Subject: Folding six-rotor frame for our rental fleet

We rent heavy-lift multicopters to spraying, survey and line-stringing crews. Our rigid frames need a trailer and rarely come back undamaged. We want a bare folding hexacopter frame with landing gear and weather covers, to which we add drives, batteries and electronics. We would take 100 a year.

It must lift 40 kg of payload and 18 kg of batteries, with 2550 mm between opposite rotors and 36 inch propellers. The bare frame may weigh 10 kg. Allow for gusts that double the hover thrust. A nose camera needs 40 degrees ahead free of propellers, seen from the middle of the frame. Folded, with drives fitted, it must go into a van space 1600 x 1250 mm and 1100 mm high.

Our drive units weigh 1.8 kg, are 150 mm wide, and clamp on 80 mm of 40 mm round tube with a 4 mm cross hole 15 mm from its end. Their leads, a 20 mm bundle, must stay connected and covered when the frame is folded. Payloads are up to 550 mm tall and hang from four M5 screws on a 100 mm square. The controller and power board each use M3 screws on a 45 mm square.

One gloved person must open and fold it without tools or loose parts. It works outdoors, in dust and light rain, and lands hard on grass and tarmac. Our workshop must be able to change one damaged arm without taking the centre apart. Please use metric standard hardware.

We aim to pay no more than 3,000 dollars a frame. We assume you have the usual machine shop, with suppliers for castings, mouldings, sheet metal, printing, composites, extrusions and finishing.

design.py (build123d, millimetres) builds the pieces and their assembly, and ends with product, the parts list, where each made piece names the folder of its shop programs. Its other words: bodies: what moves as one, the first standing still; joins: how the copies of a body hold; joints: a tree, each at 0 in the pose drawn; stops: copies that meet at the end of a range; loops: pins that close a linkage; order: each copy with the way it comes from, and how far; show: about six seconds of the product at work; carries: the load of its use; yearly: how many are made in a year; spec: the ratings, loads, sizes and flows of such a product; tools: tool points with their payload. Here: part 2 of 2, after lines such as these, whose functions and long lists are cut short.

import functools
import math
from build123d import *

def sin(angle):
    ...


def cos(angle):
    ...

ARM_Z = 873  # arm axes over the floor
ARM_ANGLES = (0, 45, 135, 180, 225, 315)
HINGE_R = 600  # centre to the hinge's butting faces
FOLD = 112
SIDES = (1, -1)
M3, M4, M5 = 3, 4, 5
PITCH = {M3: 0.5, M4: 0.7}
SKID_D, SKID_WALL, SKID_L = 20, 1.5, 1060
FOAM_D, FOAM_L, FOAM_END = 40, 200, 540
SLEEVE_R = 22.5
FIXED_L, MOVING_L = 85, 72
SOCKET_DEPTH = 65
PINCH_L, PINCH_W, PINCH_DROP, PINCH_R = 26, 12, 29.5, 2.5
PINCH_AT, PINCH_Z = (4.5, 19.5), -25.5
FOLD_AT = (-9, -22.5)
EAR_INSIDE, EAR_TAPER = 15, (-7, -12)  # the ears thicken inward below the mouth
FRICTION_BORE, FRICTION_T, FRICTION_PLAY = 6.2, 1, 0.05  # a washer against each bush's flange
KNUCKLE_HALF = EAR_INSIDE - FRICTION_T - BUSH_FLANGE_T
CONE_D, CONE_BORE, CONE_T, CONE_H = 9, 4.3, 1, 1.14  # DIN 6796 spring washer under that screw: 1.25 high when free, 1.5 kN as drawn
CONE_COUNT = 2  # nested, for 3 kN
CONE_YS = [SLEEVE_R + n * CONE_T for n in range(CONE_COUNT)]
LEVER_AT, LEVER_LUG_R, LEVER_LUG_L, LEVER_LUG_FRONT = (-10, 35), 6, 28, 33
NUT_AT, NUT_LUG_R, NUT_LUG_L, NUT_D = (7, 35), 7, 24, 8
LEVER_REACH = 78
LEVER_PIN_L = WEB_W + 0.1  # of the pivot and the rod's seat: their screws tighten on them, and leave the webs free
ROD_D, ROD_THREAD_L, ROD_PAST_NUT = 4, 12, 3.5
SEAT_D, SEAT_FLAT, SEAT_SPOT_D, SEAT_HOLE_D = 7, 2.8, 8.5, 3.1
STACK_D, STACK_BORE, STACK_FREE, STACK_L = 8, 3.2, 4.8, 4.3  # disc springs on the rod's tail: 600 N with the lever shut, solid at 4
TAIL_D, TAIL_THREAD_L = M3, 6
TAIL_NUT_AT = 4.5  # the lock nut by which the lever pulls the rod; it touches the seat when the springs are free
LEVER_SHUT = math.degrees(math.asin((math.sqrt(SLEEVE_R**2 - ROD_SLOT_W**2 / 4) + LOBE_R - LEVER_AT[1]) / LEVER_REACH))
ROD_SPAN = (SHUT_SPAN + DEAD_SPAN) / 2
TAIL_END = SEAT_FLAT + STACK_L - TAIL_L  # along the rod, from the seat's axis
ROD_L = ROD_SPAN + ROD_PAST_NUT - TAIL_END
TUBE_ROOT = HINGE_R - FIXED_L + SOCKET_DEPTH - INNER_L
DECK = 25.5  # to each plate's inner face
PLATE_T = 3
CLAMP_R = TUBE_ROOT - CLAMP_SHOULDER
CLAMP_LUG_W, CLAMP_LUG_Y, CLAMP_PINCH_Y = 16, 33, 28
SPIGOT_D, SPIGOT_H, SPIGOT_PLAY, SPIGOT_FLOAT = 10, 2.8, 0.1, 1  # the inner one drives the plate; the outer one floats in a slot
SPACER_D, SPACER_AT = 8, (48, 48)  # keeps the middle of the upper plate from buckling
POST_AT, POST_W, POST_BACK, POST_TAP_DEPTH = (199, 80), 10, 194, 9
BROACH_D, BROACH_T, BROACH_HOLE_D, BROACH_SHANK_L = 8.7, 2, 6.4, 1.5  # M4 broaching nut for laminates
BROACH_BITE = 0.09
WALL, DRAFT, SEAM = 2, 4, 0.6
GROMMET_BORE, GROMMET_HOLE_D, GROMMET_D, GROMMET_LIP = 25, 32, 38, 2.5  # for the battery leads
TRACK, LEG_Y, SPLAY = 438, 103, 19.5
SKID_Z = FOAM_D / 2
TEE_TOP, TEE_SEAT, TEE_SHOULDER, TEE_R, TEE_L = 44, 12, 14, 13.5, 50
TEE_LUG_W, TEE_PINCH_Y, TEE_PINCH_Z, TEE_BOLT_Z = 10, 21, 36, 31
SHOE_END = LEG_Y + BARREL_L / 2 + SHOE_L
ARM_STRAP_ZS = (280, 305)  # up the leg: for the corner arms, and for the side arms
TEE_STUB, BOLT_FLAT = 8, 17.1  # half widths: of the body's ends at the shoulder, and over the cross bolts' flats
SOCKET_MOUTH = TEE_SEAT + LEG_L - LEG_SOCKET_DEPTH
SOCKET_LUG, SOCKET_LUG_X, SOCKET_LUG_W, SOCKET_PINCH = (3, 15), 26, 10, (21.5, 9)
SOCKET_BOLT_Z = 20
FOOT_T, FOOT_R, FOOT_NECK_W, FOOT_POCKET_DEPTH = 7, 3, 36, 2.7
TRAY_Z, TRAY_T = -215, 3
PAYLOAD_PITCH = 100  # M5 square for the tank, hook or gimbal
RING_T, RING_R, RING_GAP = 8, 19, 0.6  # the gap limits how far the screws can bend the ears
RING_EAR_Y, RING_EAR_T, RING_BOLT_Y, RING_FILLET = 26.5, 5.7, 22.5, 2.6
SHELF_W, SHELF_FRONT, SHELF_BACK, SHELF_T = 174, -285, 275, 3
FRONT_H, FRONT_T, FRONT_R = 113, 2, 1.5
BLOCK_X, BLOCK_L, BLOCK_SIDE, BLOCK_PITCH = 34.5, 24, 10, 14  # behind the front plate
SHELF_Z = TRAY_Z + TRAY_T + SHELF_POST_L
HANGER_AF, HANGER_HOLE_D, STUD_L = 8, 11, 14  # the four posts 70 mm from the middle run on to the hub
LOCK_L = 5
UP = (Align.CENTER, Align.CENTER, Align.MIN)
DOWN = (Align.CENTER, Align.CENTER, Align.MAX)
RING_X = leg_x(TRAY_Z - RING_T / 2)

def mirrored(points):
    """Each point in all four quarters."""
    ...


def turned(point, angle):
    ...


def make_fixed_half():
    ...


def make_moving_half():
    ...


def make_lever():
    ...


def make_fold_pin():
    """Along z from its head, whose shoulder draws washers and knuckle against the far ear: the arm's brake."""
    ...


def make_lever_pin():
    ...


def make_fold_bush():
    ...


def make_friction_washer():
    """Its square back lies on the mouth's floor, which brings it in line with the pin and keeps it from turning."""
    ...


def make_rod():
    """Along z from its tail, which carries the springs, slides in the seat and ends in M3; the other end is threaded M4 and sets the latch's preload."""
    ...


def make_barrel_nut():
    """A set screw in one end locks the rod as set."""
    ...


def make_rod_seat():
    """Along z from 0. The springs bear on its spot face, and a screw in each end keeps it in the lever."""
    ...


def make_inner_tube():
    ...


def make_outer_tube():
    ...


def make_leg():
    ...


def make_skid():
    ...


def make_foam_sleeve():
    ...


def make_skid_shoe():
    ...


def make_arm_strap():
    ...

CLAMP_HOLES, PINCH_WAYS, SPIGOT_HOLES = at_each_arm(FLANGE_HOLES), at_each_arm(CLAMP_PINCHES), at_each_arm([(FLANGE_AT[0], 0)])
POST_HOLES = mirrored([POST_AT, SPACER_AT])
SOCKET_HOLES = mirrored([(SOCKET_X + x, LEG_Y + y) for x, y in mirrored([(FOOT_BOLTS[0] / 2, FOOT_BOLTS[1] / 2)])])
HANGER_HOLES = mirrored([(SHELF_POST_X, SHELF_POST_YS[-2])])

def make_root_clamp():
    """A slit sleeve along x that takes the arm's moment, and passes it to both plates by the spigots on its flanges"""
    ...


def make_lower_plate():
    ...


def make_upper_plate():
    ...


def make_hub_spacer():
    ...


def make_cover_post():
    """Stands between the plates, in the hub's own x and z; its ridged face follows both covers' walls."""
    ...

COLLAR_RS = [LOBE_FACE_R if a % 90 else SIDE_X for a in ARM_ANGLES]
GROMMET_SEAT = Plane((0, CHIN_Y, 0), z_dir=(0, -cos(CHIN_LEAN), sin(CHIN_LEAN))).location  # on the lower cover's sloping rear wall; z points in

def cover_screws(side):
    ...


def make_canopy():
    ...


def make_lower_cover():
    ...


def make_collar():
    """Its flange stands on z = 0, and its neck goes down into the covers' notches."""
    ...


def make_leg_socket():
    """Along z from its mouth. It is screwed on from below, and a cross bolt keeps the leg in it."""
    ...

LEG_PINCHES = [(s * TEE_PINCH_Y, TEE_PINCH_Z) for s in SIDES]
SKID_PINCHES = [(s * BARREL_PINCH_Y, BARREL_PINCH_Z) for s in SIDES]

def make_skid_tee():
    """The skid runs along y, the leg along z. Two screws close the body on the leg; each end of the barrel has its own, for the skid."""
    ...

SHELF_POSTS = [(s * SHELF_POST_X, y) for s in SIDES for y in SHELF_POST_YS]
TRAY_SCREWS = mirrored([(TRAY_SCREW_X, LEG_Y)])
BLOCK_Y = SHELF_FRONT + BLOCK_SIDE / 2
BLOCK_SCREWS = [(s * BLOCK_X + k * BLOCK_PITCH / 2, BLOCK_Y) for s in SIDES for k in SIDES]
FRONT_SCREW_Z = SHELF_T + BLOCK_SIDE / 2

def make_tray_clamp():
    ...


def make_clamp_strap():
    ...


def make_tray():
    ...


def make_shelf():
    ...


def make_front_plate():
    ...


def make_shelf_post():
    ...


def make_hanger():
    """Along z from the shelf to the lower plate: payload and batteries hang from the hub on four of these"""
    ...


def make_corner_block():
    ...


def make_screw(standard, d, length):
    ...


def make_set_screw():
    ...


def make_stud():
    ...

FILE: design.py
def make_brake_spring():
    """A conical washer: its rim stands on z = 0."""
    with BuildPart() as spring:
        with BuildSketch(Plane.XZ):
            Polygon((CONE_D / 2, 0), (CONE_D / 2, CONE_T), (CONE_BORE / 2, CONE_H), (CONE_BORE / 2, CONE_H - CONE_T), align=None)
        revolve(axis=Axis.Z)
    return spring.part


def make_latch_spring():
    with BuildPart() as stack:
        Cylinder(STACK_D / 2, STACK_L, align=UP)
        Hole(STACK_BORE / 2)
    return stack.part


def make_socket_nut():
    """Its body stands on z = 0, and its knurled shank bites into the plate below."""
    with BuildPart() as nut:
        Cylinder(BROACH_D / 2, BROACH_T, align=UP)
        Cylinder((BROACH_HOLE_D + BROACH_BITE) / 2, BROACH_SHANK_L, align=DOWN)
        Hole(M4 / 2)
    return nut.part


def make_lock_nut():
    with BuildPart() as nut:
        with BuildSketch():
            RegularPolygon(2.75, 6, major_radius=False)
        extrude(amount=2.4)
        Cylinder(2.6, 4, align=UP)
        Hole(M3 / 2)
    return nut.part


def make_grommet():
    """Its groove takes a wall that stands on z = 0."""
    with BuildPart() as grommet:
        with Locations((0, 0, WALL / 2)):
            Cylinder(GROMMET_D / 2, WALL + 2 * GROMMET_LIP)
        Hole(GROMMET_BORE / 2)
        fillet(grommet.edges().filter_by(GeomType.CIRCLE), 0.8 * GROMMET_LIP)
        with BuildSketch():
            Circle(GROMMET_D)
            Circle(GROMMET_HOLE_D / 2, mode=Mode.SUBTRACT)
        extrude(amount=WALL, mode=Mode.SUBTRACT)
    return grommet.part


# ---------------------------------------------------------------- Places


def facing(x, y, z, way):
    """A place whose z points that way."""
    return Plane((x, y, z), z_dir=way).location


def latch(fold):
    """The four-bar latch with the arm folded so far: the barrel nut, the rod's seat, and the lever's angle above level."""
    x, z = turned((NUT_AT[0] - FOLD_AT[0], NUT_AT[1] - FOLD_AT[1]), -fold)
    nut = (FOLD_AT[0] + x, FOLD_AT[1] + z)
    span = math.dist(nut, LEVER_AT)
    spread = math.acos((LEVER_REACH**2 + span**2 - ROD_SPAN**2) / (2 * LEVER_REACH * span))
    angle = math.degrees(math.atan2(nut[1] - LEVER_AT[1], nut[0] - LEVER_AT[0]) + spread)
    return nut, (LEVER_AT[0] + LEVER_REACH * cos(angle), LEVER_AT[1] + LEVER_REACH * sin(angle)), angle


NUT_NOW, SEAT_NOW, LEVER_NOW = latch(FOLD)
ROD_NOW = math.degrees(math.atan2(NUT_NOW[1] - SEAT_NOW[1], NUT_NOW[0] - SEAT_NOW[0]))

HUB = Pos(0, 0, ARM_Z)
ARMS = [HUB * Rot(0, 0, a) for a in ARM_ANGLES]
HINGES = [arm * Pos(HINGE_R, 0, 0) for arm in ARMS]
FOLDED = [hinge * Pos(FOLD_AT[0], 0, FOLD_AT[1]) * Rot(0, FOLD, 0) * Pos(-FOLD_AT[0], 0, -FOLD_AT[1]) for hinge in HINGES]
LEVERS = [hinge * Pos(LEVER_AT[0], 0, LEVER_AT[1]) * Rot(0, -LEVER_NOW, 0) for hinge in HINGES]
RODS = [hinge * Pos(SEAT_NOW[0], 0, SEAT_NOW[1]) * Rot(0, -ROD_NOW, 0) for hinge in HINGES]  # x from the seat to the nut
CORNERS = [(Rot(0, 0, turn), s) for turn in (0, 180) for s in SIDES]
LEGS = [turn * Pos(TRACK, s * LEG_Y, SKID_Z) * Rot(0, -SPLAY, 0) for turn, s in CORNERS]
SOCKETS = [leg * Pos(0, 0, SOCKET_MOUTH) for leg in LEGS]
ARM_STRAPS = [leg * Pos(0, 0, z) * Rot(0, -90, 0) for z, legs in zip(ARM_STRAP_ZS, (LEGS, LEGS[::2])) for leg in legs]
RINGS = [HUB * turn * Pos(RING_X, s * LEG_Y, TRAY_Z - RING_T / 2) for turn, s in CORNERS]
ACROSS = Rot(90, 0, 0)  # z along -y
ROD_PIN = Rot(0, 0, -90) * Rot(0, 90, 0)  # z across the arm, y along the rod
NUTS = [rod * Pos(ROD_SPAN, 0, 0) * Rot(180 * (cos(a) > 0), 0, 0) * ROD_PIN for rod, a in zip(RODS, ARM_ANGLES)]  # z to the rear
LEG_BOLTS = [Pos((socket * Pos(0, 0, SOCKET_BOLT_Z)).position) * ACROSS for socket in SOCKETS]  # z to the front


def above(points, z):
    return [HUB * Pos(x, y, z) for x, y in points]


def below(points, z):
    return [HUB * facing(x, y, z, (0, 0, -1)) for x, y in points]


def each_side(places, x, y, z):
    """Two places a frame, at +y and -y, that face outward."""
    return [place * facing(x, s * y, z, (0, s, 0)) for place in places for s in SIDES]


def pinch_places(places, length, way):
    return [place * facing(way * (length - at), -PINCH_W / 2, PINCH_Z, (0, -1, 0)) for place in places for at in PINCH_AT]


# Each screw: standard, thread, length, places.
SCREWS = {
    "Clamp screw": ("ISO7380", M4, 10, below(CLAMP_HOLES + POST_HOLES, -DECK - PLATE_T)),
    "Upper plate screw": ("ISO7380", M4, 10, above(CLAMP_HOLES, DECK + PLATE_T)),
    "Root key screw": ("ISO7380", M4, 10, above(SPIGOT_HOLES, DECK + SPIGOT_H)),
    "Clamp bolt": ("ISO4762", M4, 16, above(PINCH_WAYS, CLAMP_LUG_W / 2)),
    "Post screw": ("ISO7380", M4, 10, above(POST_HOLES, DECK + PLATE_T)),
    "Socket screw": ("ISO7380", M4, 12, below(SOCKET_HOLES, -DECK - PLATE_T - FOOT_T)),
    "Hanger screw": ("ISO7380", M4, 10, above(HANGER_HOLES, -DECK)),
    "Cover screw": ("ISO7380", M3, 8, [HUB * place for place in cover_screws(-1)]),
    "Canopy screw": ("ISO7380", M3, 8, [HUB * place for place in cover_screws(1)]),
    "Inner pinch screw": ("ISO4762", M3, 12, pinch_places(HINGES, FIXED_L, -1)),
    "Outer pinch screw": ("ISO4762", M3, 12, pinch_places(FOLDED, MOVING_L, 1)),
    "Fold pin screw": ("ISO7380", M4, 6, [hinge * facing(FOLD_AT[0], CONE_YS[-1] + CONE_H, FOLD_AT[1], (0, 1, 0)) for hinge in HINGES]),
    "Lever pin screw": ("ISO7380", M4, 8, each_side(LEVERS, 0, LEVER_PIN_L / 2, 0)),
    "Seat screw": ("ISO7380", M4, 6, each_side(RODS, 0, LEVER_PIN_L / 2, 0)),
    "Leg bolt": ("ISO4762", M3, 40, [place * Pos(0, 0, BOLT_FLAT) for place in LEG_BOLTS]),
    "Socket pinch screw": ("ISO4762", M3, 10, [place * facing(SOCKET_PINCH[0], SOCKET_LUG_W / 2, SOCKET_PINCH[1], (0, 1, 0)) for place in SOCKETS]),
    "Tee pinch screw": ("ISO4762", M3, 10, [leg * facing(TEE_LUG_W / 2, y, z, (1, 0, 0)) for leg in LEGS for y, z in LEG_PINCHES]),
    "Skid pinch screw": ("ISO4762", M3, 10, [leg * facing(TEE_LUG_W / 2, y, z, (1, 0, 0)) for leg in LEGS for y, z in SKID_PINCHES]),
    "Tee bolt": ("ISO4762", M3, 40, [leg * facing(BOLT_FLAT, 0, TEE_BOLT_Z, (1, 0, 0)) for leg in LEGS]),
    "Strap screw": ("ISO4762", M3, 12, [ring * facing(RING_GAP / 2 + RING_EAR_T, s * RING_BOLT_Y, 0, (1, 0, 0)) for ring in RINGS for s in SIDES]),
    "Tray screw": ("ISO4762", M3, 10, above(TRAY_SCREWS, TRAY_Z + TRAY_T)),
    "Shelf post screw": ("ISO7380", M3, 8, below(SHELF_POSTS, TRAY_Z)),
    "Shelf screw": ("ISO7380", M3, 8, above([post for post in SHELF_POSTS if post not in HANGER_HOLES], SHELF_Z + SHELF_T)),
    "Block screw": ("ISO7380", M3, 8, below(BLOCK_SCREWS, SHELF_Z)),
    "Front plate screw": ("ISO7380", M3, 8, [HUB * facing(s * BLOCK_X, SHELF_FRONT - FRONT_T, SHELF_Z + FRONT_SCREW_Z, (0, -1, 0)) for s in SIDES]),
}


def copies(piece, places):
    return [place * piece for place in places]


def screws(name):
    *size, places = SCREWS[name]
    return copies(make_screw(*size), places)


if __name__ == "__main__":
    assembly = Compound(children=[
        HUB * Pos(0, 0, -DECK - PLATE_T) * make_lower_plate(),  # Lower plate-1
        HUB * Pos(0, 0, DECK) * make_upper_plate(),  # Upper plate-1
        *copies(make_root_clamp(), [arm * Pos(CLAMP_R, 0, 0) for arm in ARMS]),  # Root clamp
        *copies(make_hub_spacer(), above(mirrored([SPACER_AT]), -DECK)),  # Hub spacer
        *copies(make_socket_nut(), above(SOCKET_HOLES, -DECK)),  # Socket nut
        *copies(make_cover_post(), [HUB * turn * Pos(0, s * POST_AT[1], 0) for turn, s in CORNERS]),  # Cover post
        HUB * make_canopy(),  # Canopy-1
        HUB * make_lower_cover(),  # Lower cover-1
        HUB * GROMMET_SEAT * make_grommet(),  # Grommet-1
        *copies(make_collar(), [arm * facing(r, 0, 0, (1, 0, 0)) for arm, r in zip(ARMS, COLLAR_RS)]),  # Collar
        *copies(make_inner_tube(), [arm * Pos(TUBE_ROOT, 0, 0) for arm in ARMS]),  # Inner tube
        *copies(make_fixed_half(), HINGES),  # Fixed half
        *copies(make_moving_half(), FOLDED),  # Moving half
        *copies(make_outer_tube(), [place * Pos(MOVING_L - SOCKET_DEPTH, 0, 0) for place in FOLDED]),  # Outer tube
        *copies(make_fold_pin(), [hinge * facing(FOLD_AT[0], -SLEEVE_R, FOLD_AT[1], (0, 1, 0)) for hinge in HINGES]),  # Fold pin
        *copies(make_fold_bush(), each_side(FOLDED, FOLD_AT[0], KNUCKLE_HALF, FOLD_AT[1])),  # Fold bush
        *copies(make_friction_washer(), [hinge * Pos(FOLD_AT[0], y, FOLD_AT[1]) * ACROSS for hinge in HINGES for y in (EAR_INSIDE, FRICTION_T - EAR_INSIDE)]),  # Friction washer
        *copies(make_brake_spring(), [hinge * facing(FOLD_AT[0], y, FOLD_AT[1], (0, 1, 0)) for hinge in HINGES for y in CONE_YS]),  # Brake spring
        *copies(make_lever(), LEVERS),  # Lever
        *copies(make_lever_pin(), [lever * Pos(0, LEVER_PIN_L / 2, 0) * ACROSS for lever in LEVERS]),  # Lever pin
        *copies(make_rod_seat(), [rod * ROD_PIN * Pos(0, 0, -LEVER_PIN_L / 2) for rod in RODS]),  # Rod seat
        *copies(make_rod(), [rod * facing(TAIL_END, 0, 0, (1, 0, 0)) for rod in RODS]),  # Rod
        *copies(make_latch_spring(), [rod * facing(SEAT_FLAT, 0, 0, (1, 0, 0)) for rod in RODS]),  # Latch spring
        *copies(make_lock_nut(), [rod * Pos(TAIL_END + TAIL_NUT_AT, 0, 0) * Rot(0, -90, 0) for rod in RODS]),  # Rod nut
        *copies(make_barrel_nut(), NUTS),  # Barrel nut
        *copies(make_set_screw(), [nut * Pos(0, 0, ROD_D / 2 + LOCK_L) for nut in NUTS]),  # Rod lock screw
        *copies(make_leg_socket(), SOCKETS),  # Leg socket
        *copies(make_leg(), [leg * Plane((0, 0, TEE_SEAT), x_dir=(0, 0, 1), z_dir=(0, 1, 0)).location for leg in LEGS]),  # Leg
        *copies(make_lock_nut(), [place * facing(0, 0, -BOLT_FLAT, (0, 0, -1)) for place in LEG_BOLTS]),  # Leg nut
        *copies(make_skid_tee(), LEGS),  # Skid tee
        *copies(make_lock_nut(), [leg * facing(-BOLT_FLAT, 0, TEE_BOLT_Z, (-1, 0, 0)) for leg in LEGS]),  # Tee nut
        *copies(make_skid(), [Pos(s * TRACK, -SKID_L / 2, SKID_Z) * Rot(0, 0, 90) for s in SIDES]),  # Skid
        *copies(make_foam_sleeve(), [turn * Pos(TRACK, s * FOAM_END, SKID_Z) * Rot(0, 0, -s * 90) for turn, s in CORNERS]),  # Foam sleeve
        *copies(make_skid_shoe(), [turn * Pos(TRACK, s * SHOE_END, SKID_Z) * Rot(0, 0, -s * 90) for turn, s in CORNERS]),  # Skid shoe
        *copies(make_arm_strap(), ARM_STRAPS),  # Arm strap
        *copies(make_tray_clamp(), RINGS),  # Tray clamp
        *copies(make_clamp_strap(), RINGS),  # Clamp strap
        HUB * Pos(0, 0, TRAY_Z) * make_tray(),  # Tray-1
        *copies(make_shelf_post(), above(SHELF_POSTS, TRAY_Z + TRAY_T)),  # Shelf post
        HUB * Pos(0, 0, SHELF_Z) * make_shelf(),  # Shelf-1
        *copies(make_stud(), above(HANGER_HOLES, SHELF_Z + (SHELF_T + STUD_L) / 2)),  # Hanger stud
        *copies(make_hanger(), above(HANGER_HOLES, SHELF_Z + SHELF_T)),  # Hanger
        *copies(make_corner_block(), above([(s * BLOCK_X, BLOCK_Y) for s in SIDES], SHELF_Z + FRONT_SCREW_Z)),  # Corner block
        HUB * Pos(0, SHELF_FRONT, SHELF_Z) * ACROSS * make_front_plate(),  # Front plate-1
        *screws("Clamp screw"),  # Clamp screw
        *screws("Upper plate screw"),  # Upper plate screw
        *screws("Root key screw"),  # Root key screw
        *screws("Clamp bolt"),  # Clamp bolt
        *screws("Post screw"),  # Post screw
        *screws("Socket screw"),  # Socket screw
        *screws("Hanger screw"),  # Hanger screw
        *screws("Cover screw"),  # Cover screw
        *screws("Canopy screw"),  # Canopy screw
        *screws("Inner pinch screw"),  # Inner pinch screw
        *screws("Outer pinch screw"),  # Outer pinch screw
        *screws("Fold pin screw"),  # Fold pin screw
        *screws("Lever pin screw"),  # Lever pin screw
        *screws("Seat screw"),  # Seat screw
        *screws("Leg bolt"),  # Leg bolt
        *screws("Socket pinch screw"),  # Socket pinch screw
        *screws("Tee pinch screw"),  # Tee pinch screw
        *screws("Skid pinch screw"),  # Skid pinch screw
        *screws("Tee bolt"),  # Tee bolt
        *screws("Strap screw"),  # Strap screw
        *screws("Tray screw"),  # Tray screw
        *screws("Shelf post screw"),  # Shelf post screw
        *screws("Shelf screw"),  # Shelf screw
        *screws("Block screw"),  # Block screw
        *screws("Front plate screw"),  # Front plate screw
    ])

# ---------------------------------------------------------------- Product

# Every tube and plate is cut from the carbon-epoxy stock named here, and from no other.
CARBON_TUBE = "roll-wrapped T700 carbon-epoxy tube, 0/+-45/90 plies under 3K twill, ground to +-0.05, 90 GPa and 600 MPa along it"
CARBON_SHEET = "T300 carbon-epoxy sheet, 3K twill laid 0/90/+-45, 45 GPa, 450 MPa"
CARBON = ("phenolic laminate", "#1f2020 plastic")
ALLOY = ("aluminium 6061-T6", "black anodised")
STAINLESS = ("stainless steel 303", "stainless steel")
PIN_STEEL = ("stainless steel 420", "stainless steel")  # hardened and tempered to 35 HRC
HARD_STRIP = ("stainless spring steel 301", "stainless steel")
BRONZE = ("phosphor bronze", "bronze")
SHELL = ("ABS", "#f52a08 plastic")
MADE = {
    "Lower plate": CARBON, "Upper plate": CARBON, "Root clamp": ALLOY, "Hub spacer": ALLOY, "Cover post": ALLOY,
    "Canopy": SHELL, "Lower cover": SHELL, "Collar": ("rubber EPDM", "black rubber"),
    "Inner tube": CARBON, "Outer tube": CARBON, "Fixed half": ALLOY, "Moving half": ALLOY, "Lever": ALLOY,
    "Fold pin": (PIN_STEEL[0], "blackened steel"), "Fold bush": BRONZE, "Lever pin": PIN_STEEL, "Friction washer": HARD_STRIP,
    "Rod seat": PIN_STEEL, "Rod": STAINLESS, "Barrel nut": STAINLESS,
    "Leg socket": ALLOY, "Leg": CARBON, "Skid tee": ALLOY, "Skid": CARBON, "Foam sleeve": ("foam", "black rubber"), "Skid shoe": ("rubber EPDM", "black rubber"),
    "Tray clamp": ALLOY, "Clamp strap": ALLOY, "Tray": CARBON, "Shelf post": ALLOY, "Shelf": CARBON,
    "Hanger": ALLOY, "Corner block": ALLOY, "Front plate": CARBON,
}
PIECES = {name: {"folder": name.lower().replace(" ", "_"), "material": material, "finish": finish} for name, (material, finish) in MADE.items()}
for name in (name for name, grade in MADE.items() if grade == CARBON):
    PIECES[name]["stock"] = CARBON_TUBE if name in ("Inner tube", "Outer tube", "Leg", "Skid") else CARBON_SHEET
PIECES["Rod"]["threads"] = [{"male": True, "d": M4, "pitch": PITCH[M4], "from": [0, 0, ROD_L], "to": [0, 0, ROD_L - ROD_THREAD_L]},
                            {"male": True, "d": M3, "pitch": PITCH[M3], "from": [0, 0, 0], "to": [0, 0, TAIL_THREAD_L]}]
PIECES["Barrel nut"]["threads"] = [{"male": False, "d": M4, "pitch": PITCH[M4], "from": [0, -NUT_D / 2, 0], "to": [0, NUT_D / 2, 0]}]
# Tightening in N m, on top of what the locking patch takes: M4 screws 2, fold pins about 2.4, M3 screws 0.6, covers 0.3.
# The fold pin rocks with its friction washer, so its screw is bonded in: primer and medium-strength anaerobic thread lock, cured before the arm is worked.
PIECES |= {name: {"bought": f"{standard} M{d}x{length}", "finish": "blackened steel"} for name, (standard, d, length, _) in SCREWS.items()}
PIECES |= {name: {"bought": "ISO10511 M3", "finish": "blackened steel"} for name in ("Tee nut", "Leg nut", "Rod nut")}
PIECES["Rod lock screw"] = {"bought": f"ISO4026 M{M3}x{LOCK_L}", "finish": "stainless steel"}
PIECES["Hanger stud"] = {"bought": f"ROD M{M3}x{STUD_L}", "finish": "stainless steel"}
PIECES["Brake spring"] = {"bought": "disc spring washer DIN 6796 for M4", "material": "spring steel", "finish": "blackened steel", "grams": 0.4}
PIECES["Latch spring"] = {"bought": f"disc spring stack, 8 discs {STACK_D} x {STACK_BORE} x 0.5 in 4 pairs", "material": "spring steel", "finish": "blackened steel", "grams": 1.3}
PIECES["Socket nut"] = {"bought": "knurled broaching nut M4 for laminates", "material": "stainless steel 303", "finish": "stainless steel", "grams": 1,
                        "threads": [{"male": False, "d": M4, "pitch": PITCH[M4], "from": [0, 0, BROACH_T], "to": [0, 0, -BROACH_SHANK_L]}]}
PIECES["Arm strap"] = {"bought": "rubber button strap 20 x 2 x 400", "material": "rubber EPDM", "finish": "black rubber", "grams": 19}
PIECES["Grommet"] = {"bought": f"cable grommet {GROMMET_BORE} x {GROMMET_HOLE_D} x {WALL}", "material": "rubber EPDM", "finish": "black rubber", "grams": 4}

ARM_NUMBERS = range(1, len(ARM_ANGLES) + 1)
LEG_NUMBERS = range(1, len(LEGS) + 1)


def of(piece, k=1, each=1):
    """The copies of a piece that belong to arm or leg number k, which has so many each."""
    return [f"{piece}-{n + 1}" for n in range((k - 1) * each, k * each)]


def leg_straps(k):
    """The straps wound on leg number k: one for its corner arm, and on one leg of each side another for the side arm."""
    return of("Arm strap", k) + (of("Arm strap", len(LEGS) + (k + 1) // 2) if k % 2 else [])


def every(piece):
    return of(piece, each=len(SCREWS[piece][-1]))


def point(place, x=0, y=0, z=0):
    return [round(v, 4) for v in (place * Pos(x, y, z)).position]


def way(place, x, y, z):
    return [round(b - a, 4) for a, b in zip(point(place), point(place, x, y, z))]


def put(names, direction=(0, 0, 1), travel=30):
    return {"put": names, "from": list(direction), "travel": travel}


def drive_in(names):
    """Each screw along its own axis."""
    steps = {}
    for name in names:
        piece, _, number = name.rpartition("-")
        *_, length, places = SCREWS[piece]
        steps.setdefault((tuple(way(places[int(number) - 1], 0, 0, 1)), length + 5), []).append(name)
    return [put(group, direction, travel) for (direction, travel), group in steps.items()]


def from_sides(names, place, travel=15):
    return [put(names[n::2], way(place, 0, s, 0), travel) for n, s in enumerate(SIDES)]


def arm_steps(k):
    """The tubes are bonded and pinched on a jig that clocks their holes. The finished arm slides into the shut hub, up to its clamp's shoulder."""
    hinge, folded, lever, rod, nut = (places[k - 1] for places in (HINGES, FOLDED, LEVERS, RODS, NUTS))
    return [
        {"group": f"outer arm {k}", "steps": [
            {"put": of("Moving half", k)},
            *from_sides(of("Fold bush", k, 2), folded),
            put(of("Outer tube", k), way(folded, 1, 0, 0), 80),
            *drive_in(of("Outer pinch screw", k, 2)),
            put(of("Barrel nut", k), way(nut, 0, 0, 1))]},
        {"group": f"rod {k}", "steps": [{"put": of("Rod", k)}, put(of("Latch spring", k), way(rod, -1, 0, 0), 20)]},
        {"group": f"lever {k}", "steps": [
            {"put": of("Lever", k)},
            put(of("Rod seat", k), way(lever, 0, 1, 0)),
            *drive_in(of("Seat screw", k, 2)),
            put(of("Rod nut", k), way(lever, 1, 0, 0)),  # a deep socket holds it from the lever's tip while the rod, laid in the channel, is screwed in
            put([f"@rod {k}"], way(rod, 1, 0, 0), 20)]},
        {"group": f"arm {k}", "steps": [
            {"put": of("Fixed half", k)},
            put(of("Inner tube", k), way(hinge, -1, 0, 0), 80),
            *drive_in(of("Inner pinch screw", k, 2)),
            put(of("Collar", k), way(hinge, -1, 0, 0), 180),
            put([f"@outer arm {k}"], way(hinge, 1, 0, 0), 60),
            put(of("Friction washer", k, 2), way(hinge, cos(45), 0, sin(45)), 30),
            put(of("Fold pin", k), way(hinge, 0, -1, 0), 55),
            *(put([spring], way(hinge, 0, 1, 0), 10) for spring in of("Brake spring", k, CONE_COUNT)),
            *drive_in(of("Fold pin screw", k)),
            put([f"@lever {k}"], way(rod, -1, 0, 0), 40),  # the rod turns in its seat, and screws into the barrel nut
            put(of("Lever pin", k), way(hinge, 0, 1, 0)),
            *drive_in(of("Lever pin screw", k, 2)),
            put(of("Rod lock screw", k), way(nut, 0, 0, 1), 10)]},
        put([f"@arm {k}"], way(hinge, 1, 0, 0), 160),
        *drive_in(of("Root key screw", k)),
        put(of("Clamp bolt", k, 2), travel=45),
    ]


def leg_steps(k):
    """The cross bolt clocks the leg before the socket is pinched; the tee stays loose until the skid has lined it up."""
    down = way(LEGS[k - 1], 0, 0, -1)
    return [
        put(of("Leg", k), down, 50),
        *drive_in(of("Leg bolt", k)),
        put(of("Leg nut", k), (0, 1, 0), 15),
        *drive_in(of("Socket pinch screw", k)),
        put(leg_straps(k), down, 330),
        put(of("Skid tee", k), down, 40),
    ]


TRAY_STEPS = [
    {"put": ["Shelf-1"]},
    put(of("Corner block", each=2)),
    *drive_in(every("Block screw")),
    put(["Front plate-1"], (0, -1, 0)),
    *drive_in(every("Front plate screw")),
    put(of("Shelf post", each=len(SHELF_POSTS)), (0, 0, -1)),
    *drive_in(every("Shelf screw")),
    put(of("Hanger stud", each=4), travel=15),
    put(of("Hanger", each=4), travel=15),
    put(["Tray-1"], (0, 0, -1)),
    *drive_in(every("Shelf post screw")),
    put(of("Tray clamp", each=4), (0, 0, -1)),
    *drive_in(every("Tray screw")),
]

ORDER = [
    {"put": ["Lower plate-1"]},
    put(of("Socket nut", each=len(SOCKET_HOLES))),
    put(of("Root clamp", each=len(ARMS)) + of("Cover post", each=4) + of("Hub spacer", each=4)),
    *drive_in(every("Clamp screw")),
    put(["Upper plate-1"]),
    *drive_in(every("Upper plate screw") + every("Post screw")),
    {"group": "lower cover", "steps": [{"put": ["Lower cover-1"]}, put(["Grommet-1"], way(GROMMET_SEAT, 0, 0, -1), 15)]},
    put(["@lower cover"], (0, 0, -1), 100),
    *drive_in(every("Cover screw")),
    put(of("Leg socket", each=4), (0, 0, -1)),
    *drive_in(every("Socket screw")),
    *(step for k in LEG_NUMBERS for step in leg_steps(k)),
    put(of("Skid", each=2), (0, -1, 0), 700),
    *drive_in(every("Tee bolt")),
    *(put(of("Tee nut", k), way(LEGS[k - 1], -1, 0, 0), 15) for k in LEG_NUMBERS),
    *drive_in(every("Tee pinch screw") + every("Skid pinch screw")),
    *(put(of("Skid shoe", k), way(turn, 0, s, 0), 400) for k, (turn, s) in enumerate(CORNERS, 1)),
    *(put(of("Foam sleeve", k), way(turn, 0, s, 0), 220) for k, (turn, s) in enumerate(CORNERS, 1)),
    {"group": "tray", "steps": TRAY_STEPS},
    put(["@tray"], (0, 0, -1), 200),
    put(every("Hanger screw"), travel=70),
    *(put(of("Clamp strap", k), way(RINGS[k - 1], 1, 0, 0)) for k in LEG_NUMBERS),
    *drive_in(every("Strap screw")),
    *(step for k in ARM_NUMBERS for step in arm_steps(k)),
    put(["Canopy-1"], travel=110),
    *drive_in(every("Canopy screw")),
]

ROD_SHUT = math.degrees(math.atan2(NUT_AT[1] - LEVER_AT[1] - LEVER_REACH * sin(LEVER_SHUT), NUT_AT[0] - LEVER_AT[0] - LEVER_REACH * cos(LEVER_SHUT))) - 360
LATCH_TRAVEL = round((ROD_NOW - LEVER_NOW) - (ROD_SHUT - LEVER_SHUT), 2)  # of the rod in the lever, from folded to locked
PAYLOAD_KG, BATTERY_KG = 40, 18
GIVE = 0.05

BODIES, JOINTS, LOOPS, STOPS, JOINS = {"frame": ["Lower plate-1"]}, [], [], [], [["Grommet-1", "Lower cover-1", "snap"]]
for k, hinge, lever, rod in zip(ARM_NUMBERS, HINGES, LEVERS, RODS):
    fixed, moving, across = f"Fixed half-{k}", f"Moving half-{k}", way(hinge, 0, -1, 0)
    brake = [of("Friction washer", k, 2)[0], of("Fold bush", k, 2)[0]]
    BODIES[f"arm {k}"] = [moving, f"Outer tube-{k}", *of("Fold bush", k, 2), *of("Outer pinch screw", k, 2)]
    BODIES[f"lever {k}"] = [f"Lever-{k}", f"Lever pin-{k}", *of("Lever pin screw", k, 2)]
    BODIES[f"rod {k}"] = [*(f"{piece}-{k}" for piece in ("Rod", "Rod seat", "Latch spring", "Rod nut", "Barrel nut", "Rod lock screw")), *of("Seat screw", k, 2)]
    JOINTS += [
        {"name": f"fold {k}", "type": "hinge", "on": "frame", "moves": f"arm {k}", "at": point(hinge, FOLD_AT[0], 0, FOLD_AT[1]), "axis": across,
         "range": [0, FOLD + GIVE], "holds_by": brake},
        {"name": f"lever {k}", "type": "hinge", "on": "frame", "moves": f"lever {k}", "at": point(lever), "axis": across},
        {"name": f"toggle {k}", "type": "hinge", "on": f"lever {k}", "moves": f"rod {k}", "at": point(rod), "axis": way(hinge, 0, 1, 0),
         "range": [0, LATCH_TRAVEL], "holds_by": brake},
    ]
    LOOPS += [{"between": [f"rod {k}", f"arm {k}"], "at": point(rod, ROD_SPAN), "axis": across}]
    STOPS += [{"joint": f"fold {k}", "at": at, "between": [moving, fixed]} for at in (0, FOLD)]
    STOPS += [{"joint": f"toggle {k}", "at": LATCH_TRAVEL, "between": [f"Lever-{k}", moving]}]
    JOINS += [[fixed, f"Inner tube-{k}", "glue"], [moving, f"Outer tube-{k}", "glue"], [f"Root clamp-{k}", f"Inner tube-{k}", "clamp"]]
    JOINS += [[f"Collar-{k}", f"Inner tube-{k}", "press"], *([bush, moving, "press"] for bush in of("Fold bush", k, 2))]
JOINS += [[nut, "Lower plate-1", "press"] for nut in of("Socket nut", each=len(SOCKET_HOLES))]
for k in LEG_NUMBERS:
    skid = f"Skid-{(k + 1) // 2}"
    JOINS += [[f"{piece}-{k}", f"Leg-{k}", "clamp"] for piece in ("Leg socket", "Skid tee", "Tray clamp", "Clamp strap")]
    JOINS += [[f"Skid tee-{k}", skid, "clamp"], [f"Foam sleeve-{k}", skid, "press"], [f"Skid shoe-{k}", skid, "press"]]
    JOINS += [[strap, f"Leg-{k}", "press"] for strap in leg_straps(k)]

# The frame is sold bare: it has no drives, boards or cables. The buyer's battery leads come in by the grommet,
# and the motor leads have a 30 mm way through each hinge. Six woven sleeves for them are packed with the frame.
# At 78.5 kg each rotor lifts 128 N: 86 N m at the locked hinge, and 140 N m at the root clamp, whose spigots pass 2.7 kN to each plate.
# Payload and batteries hang from the hub on the four hangers; each leg's cross bolt bears 1.5 kN.
# Each rod is set 0.5 mm past the touch, to 600 N on its springs, and locked; it then lies 2 mm over centre. The latch's pins are greased.
# The fold's stop is good for 70 N m, or 100 N at the tip.
product = {
    "name": "Folding carbon hexacopter frame, 2550 mm",
    "yearly": 100,
    "pieces": PIECES,
    "bodies": BODIES,
    "joins": JOINS,
    "joints": JOINTS,
    "loops": LOOPS,
    "stops": STOPS,
    "order": ORDER,
    "show": [
        {"move": {f"toggle {k}": LATCH_TRAVEL for k in ARM_NUMBERS}, "seconds": 3},
        {"move": {f"toggle {k}": 0 for k in ARM_NUMBERS}, "seconds": 3},
    ],
    "carries": [{"on": ["Tray-1"], "newtons": round(9.81 * PAYLOAD_KG)}, {"on": ["Shelf-1"], "newtons": round(9.81 * BATTERY_KG)}],
    "tools": [{"on": "Tray-1", "at": [0, 0, ARM_Z + TRAY_Z], "payload_kg": PAYLOAD_KG}],
    "spec": {"grams": 9600, "size": [1500, 1000, 980],
             "mates": [["Tray-1", f"holes {PAYLOAD_PITCH}"]]},
}
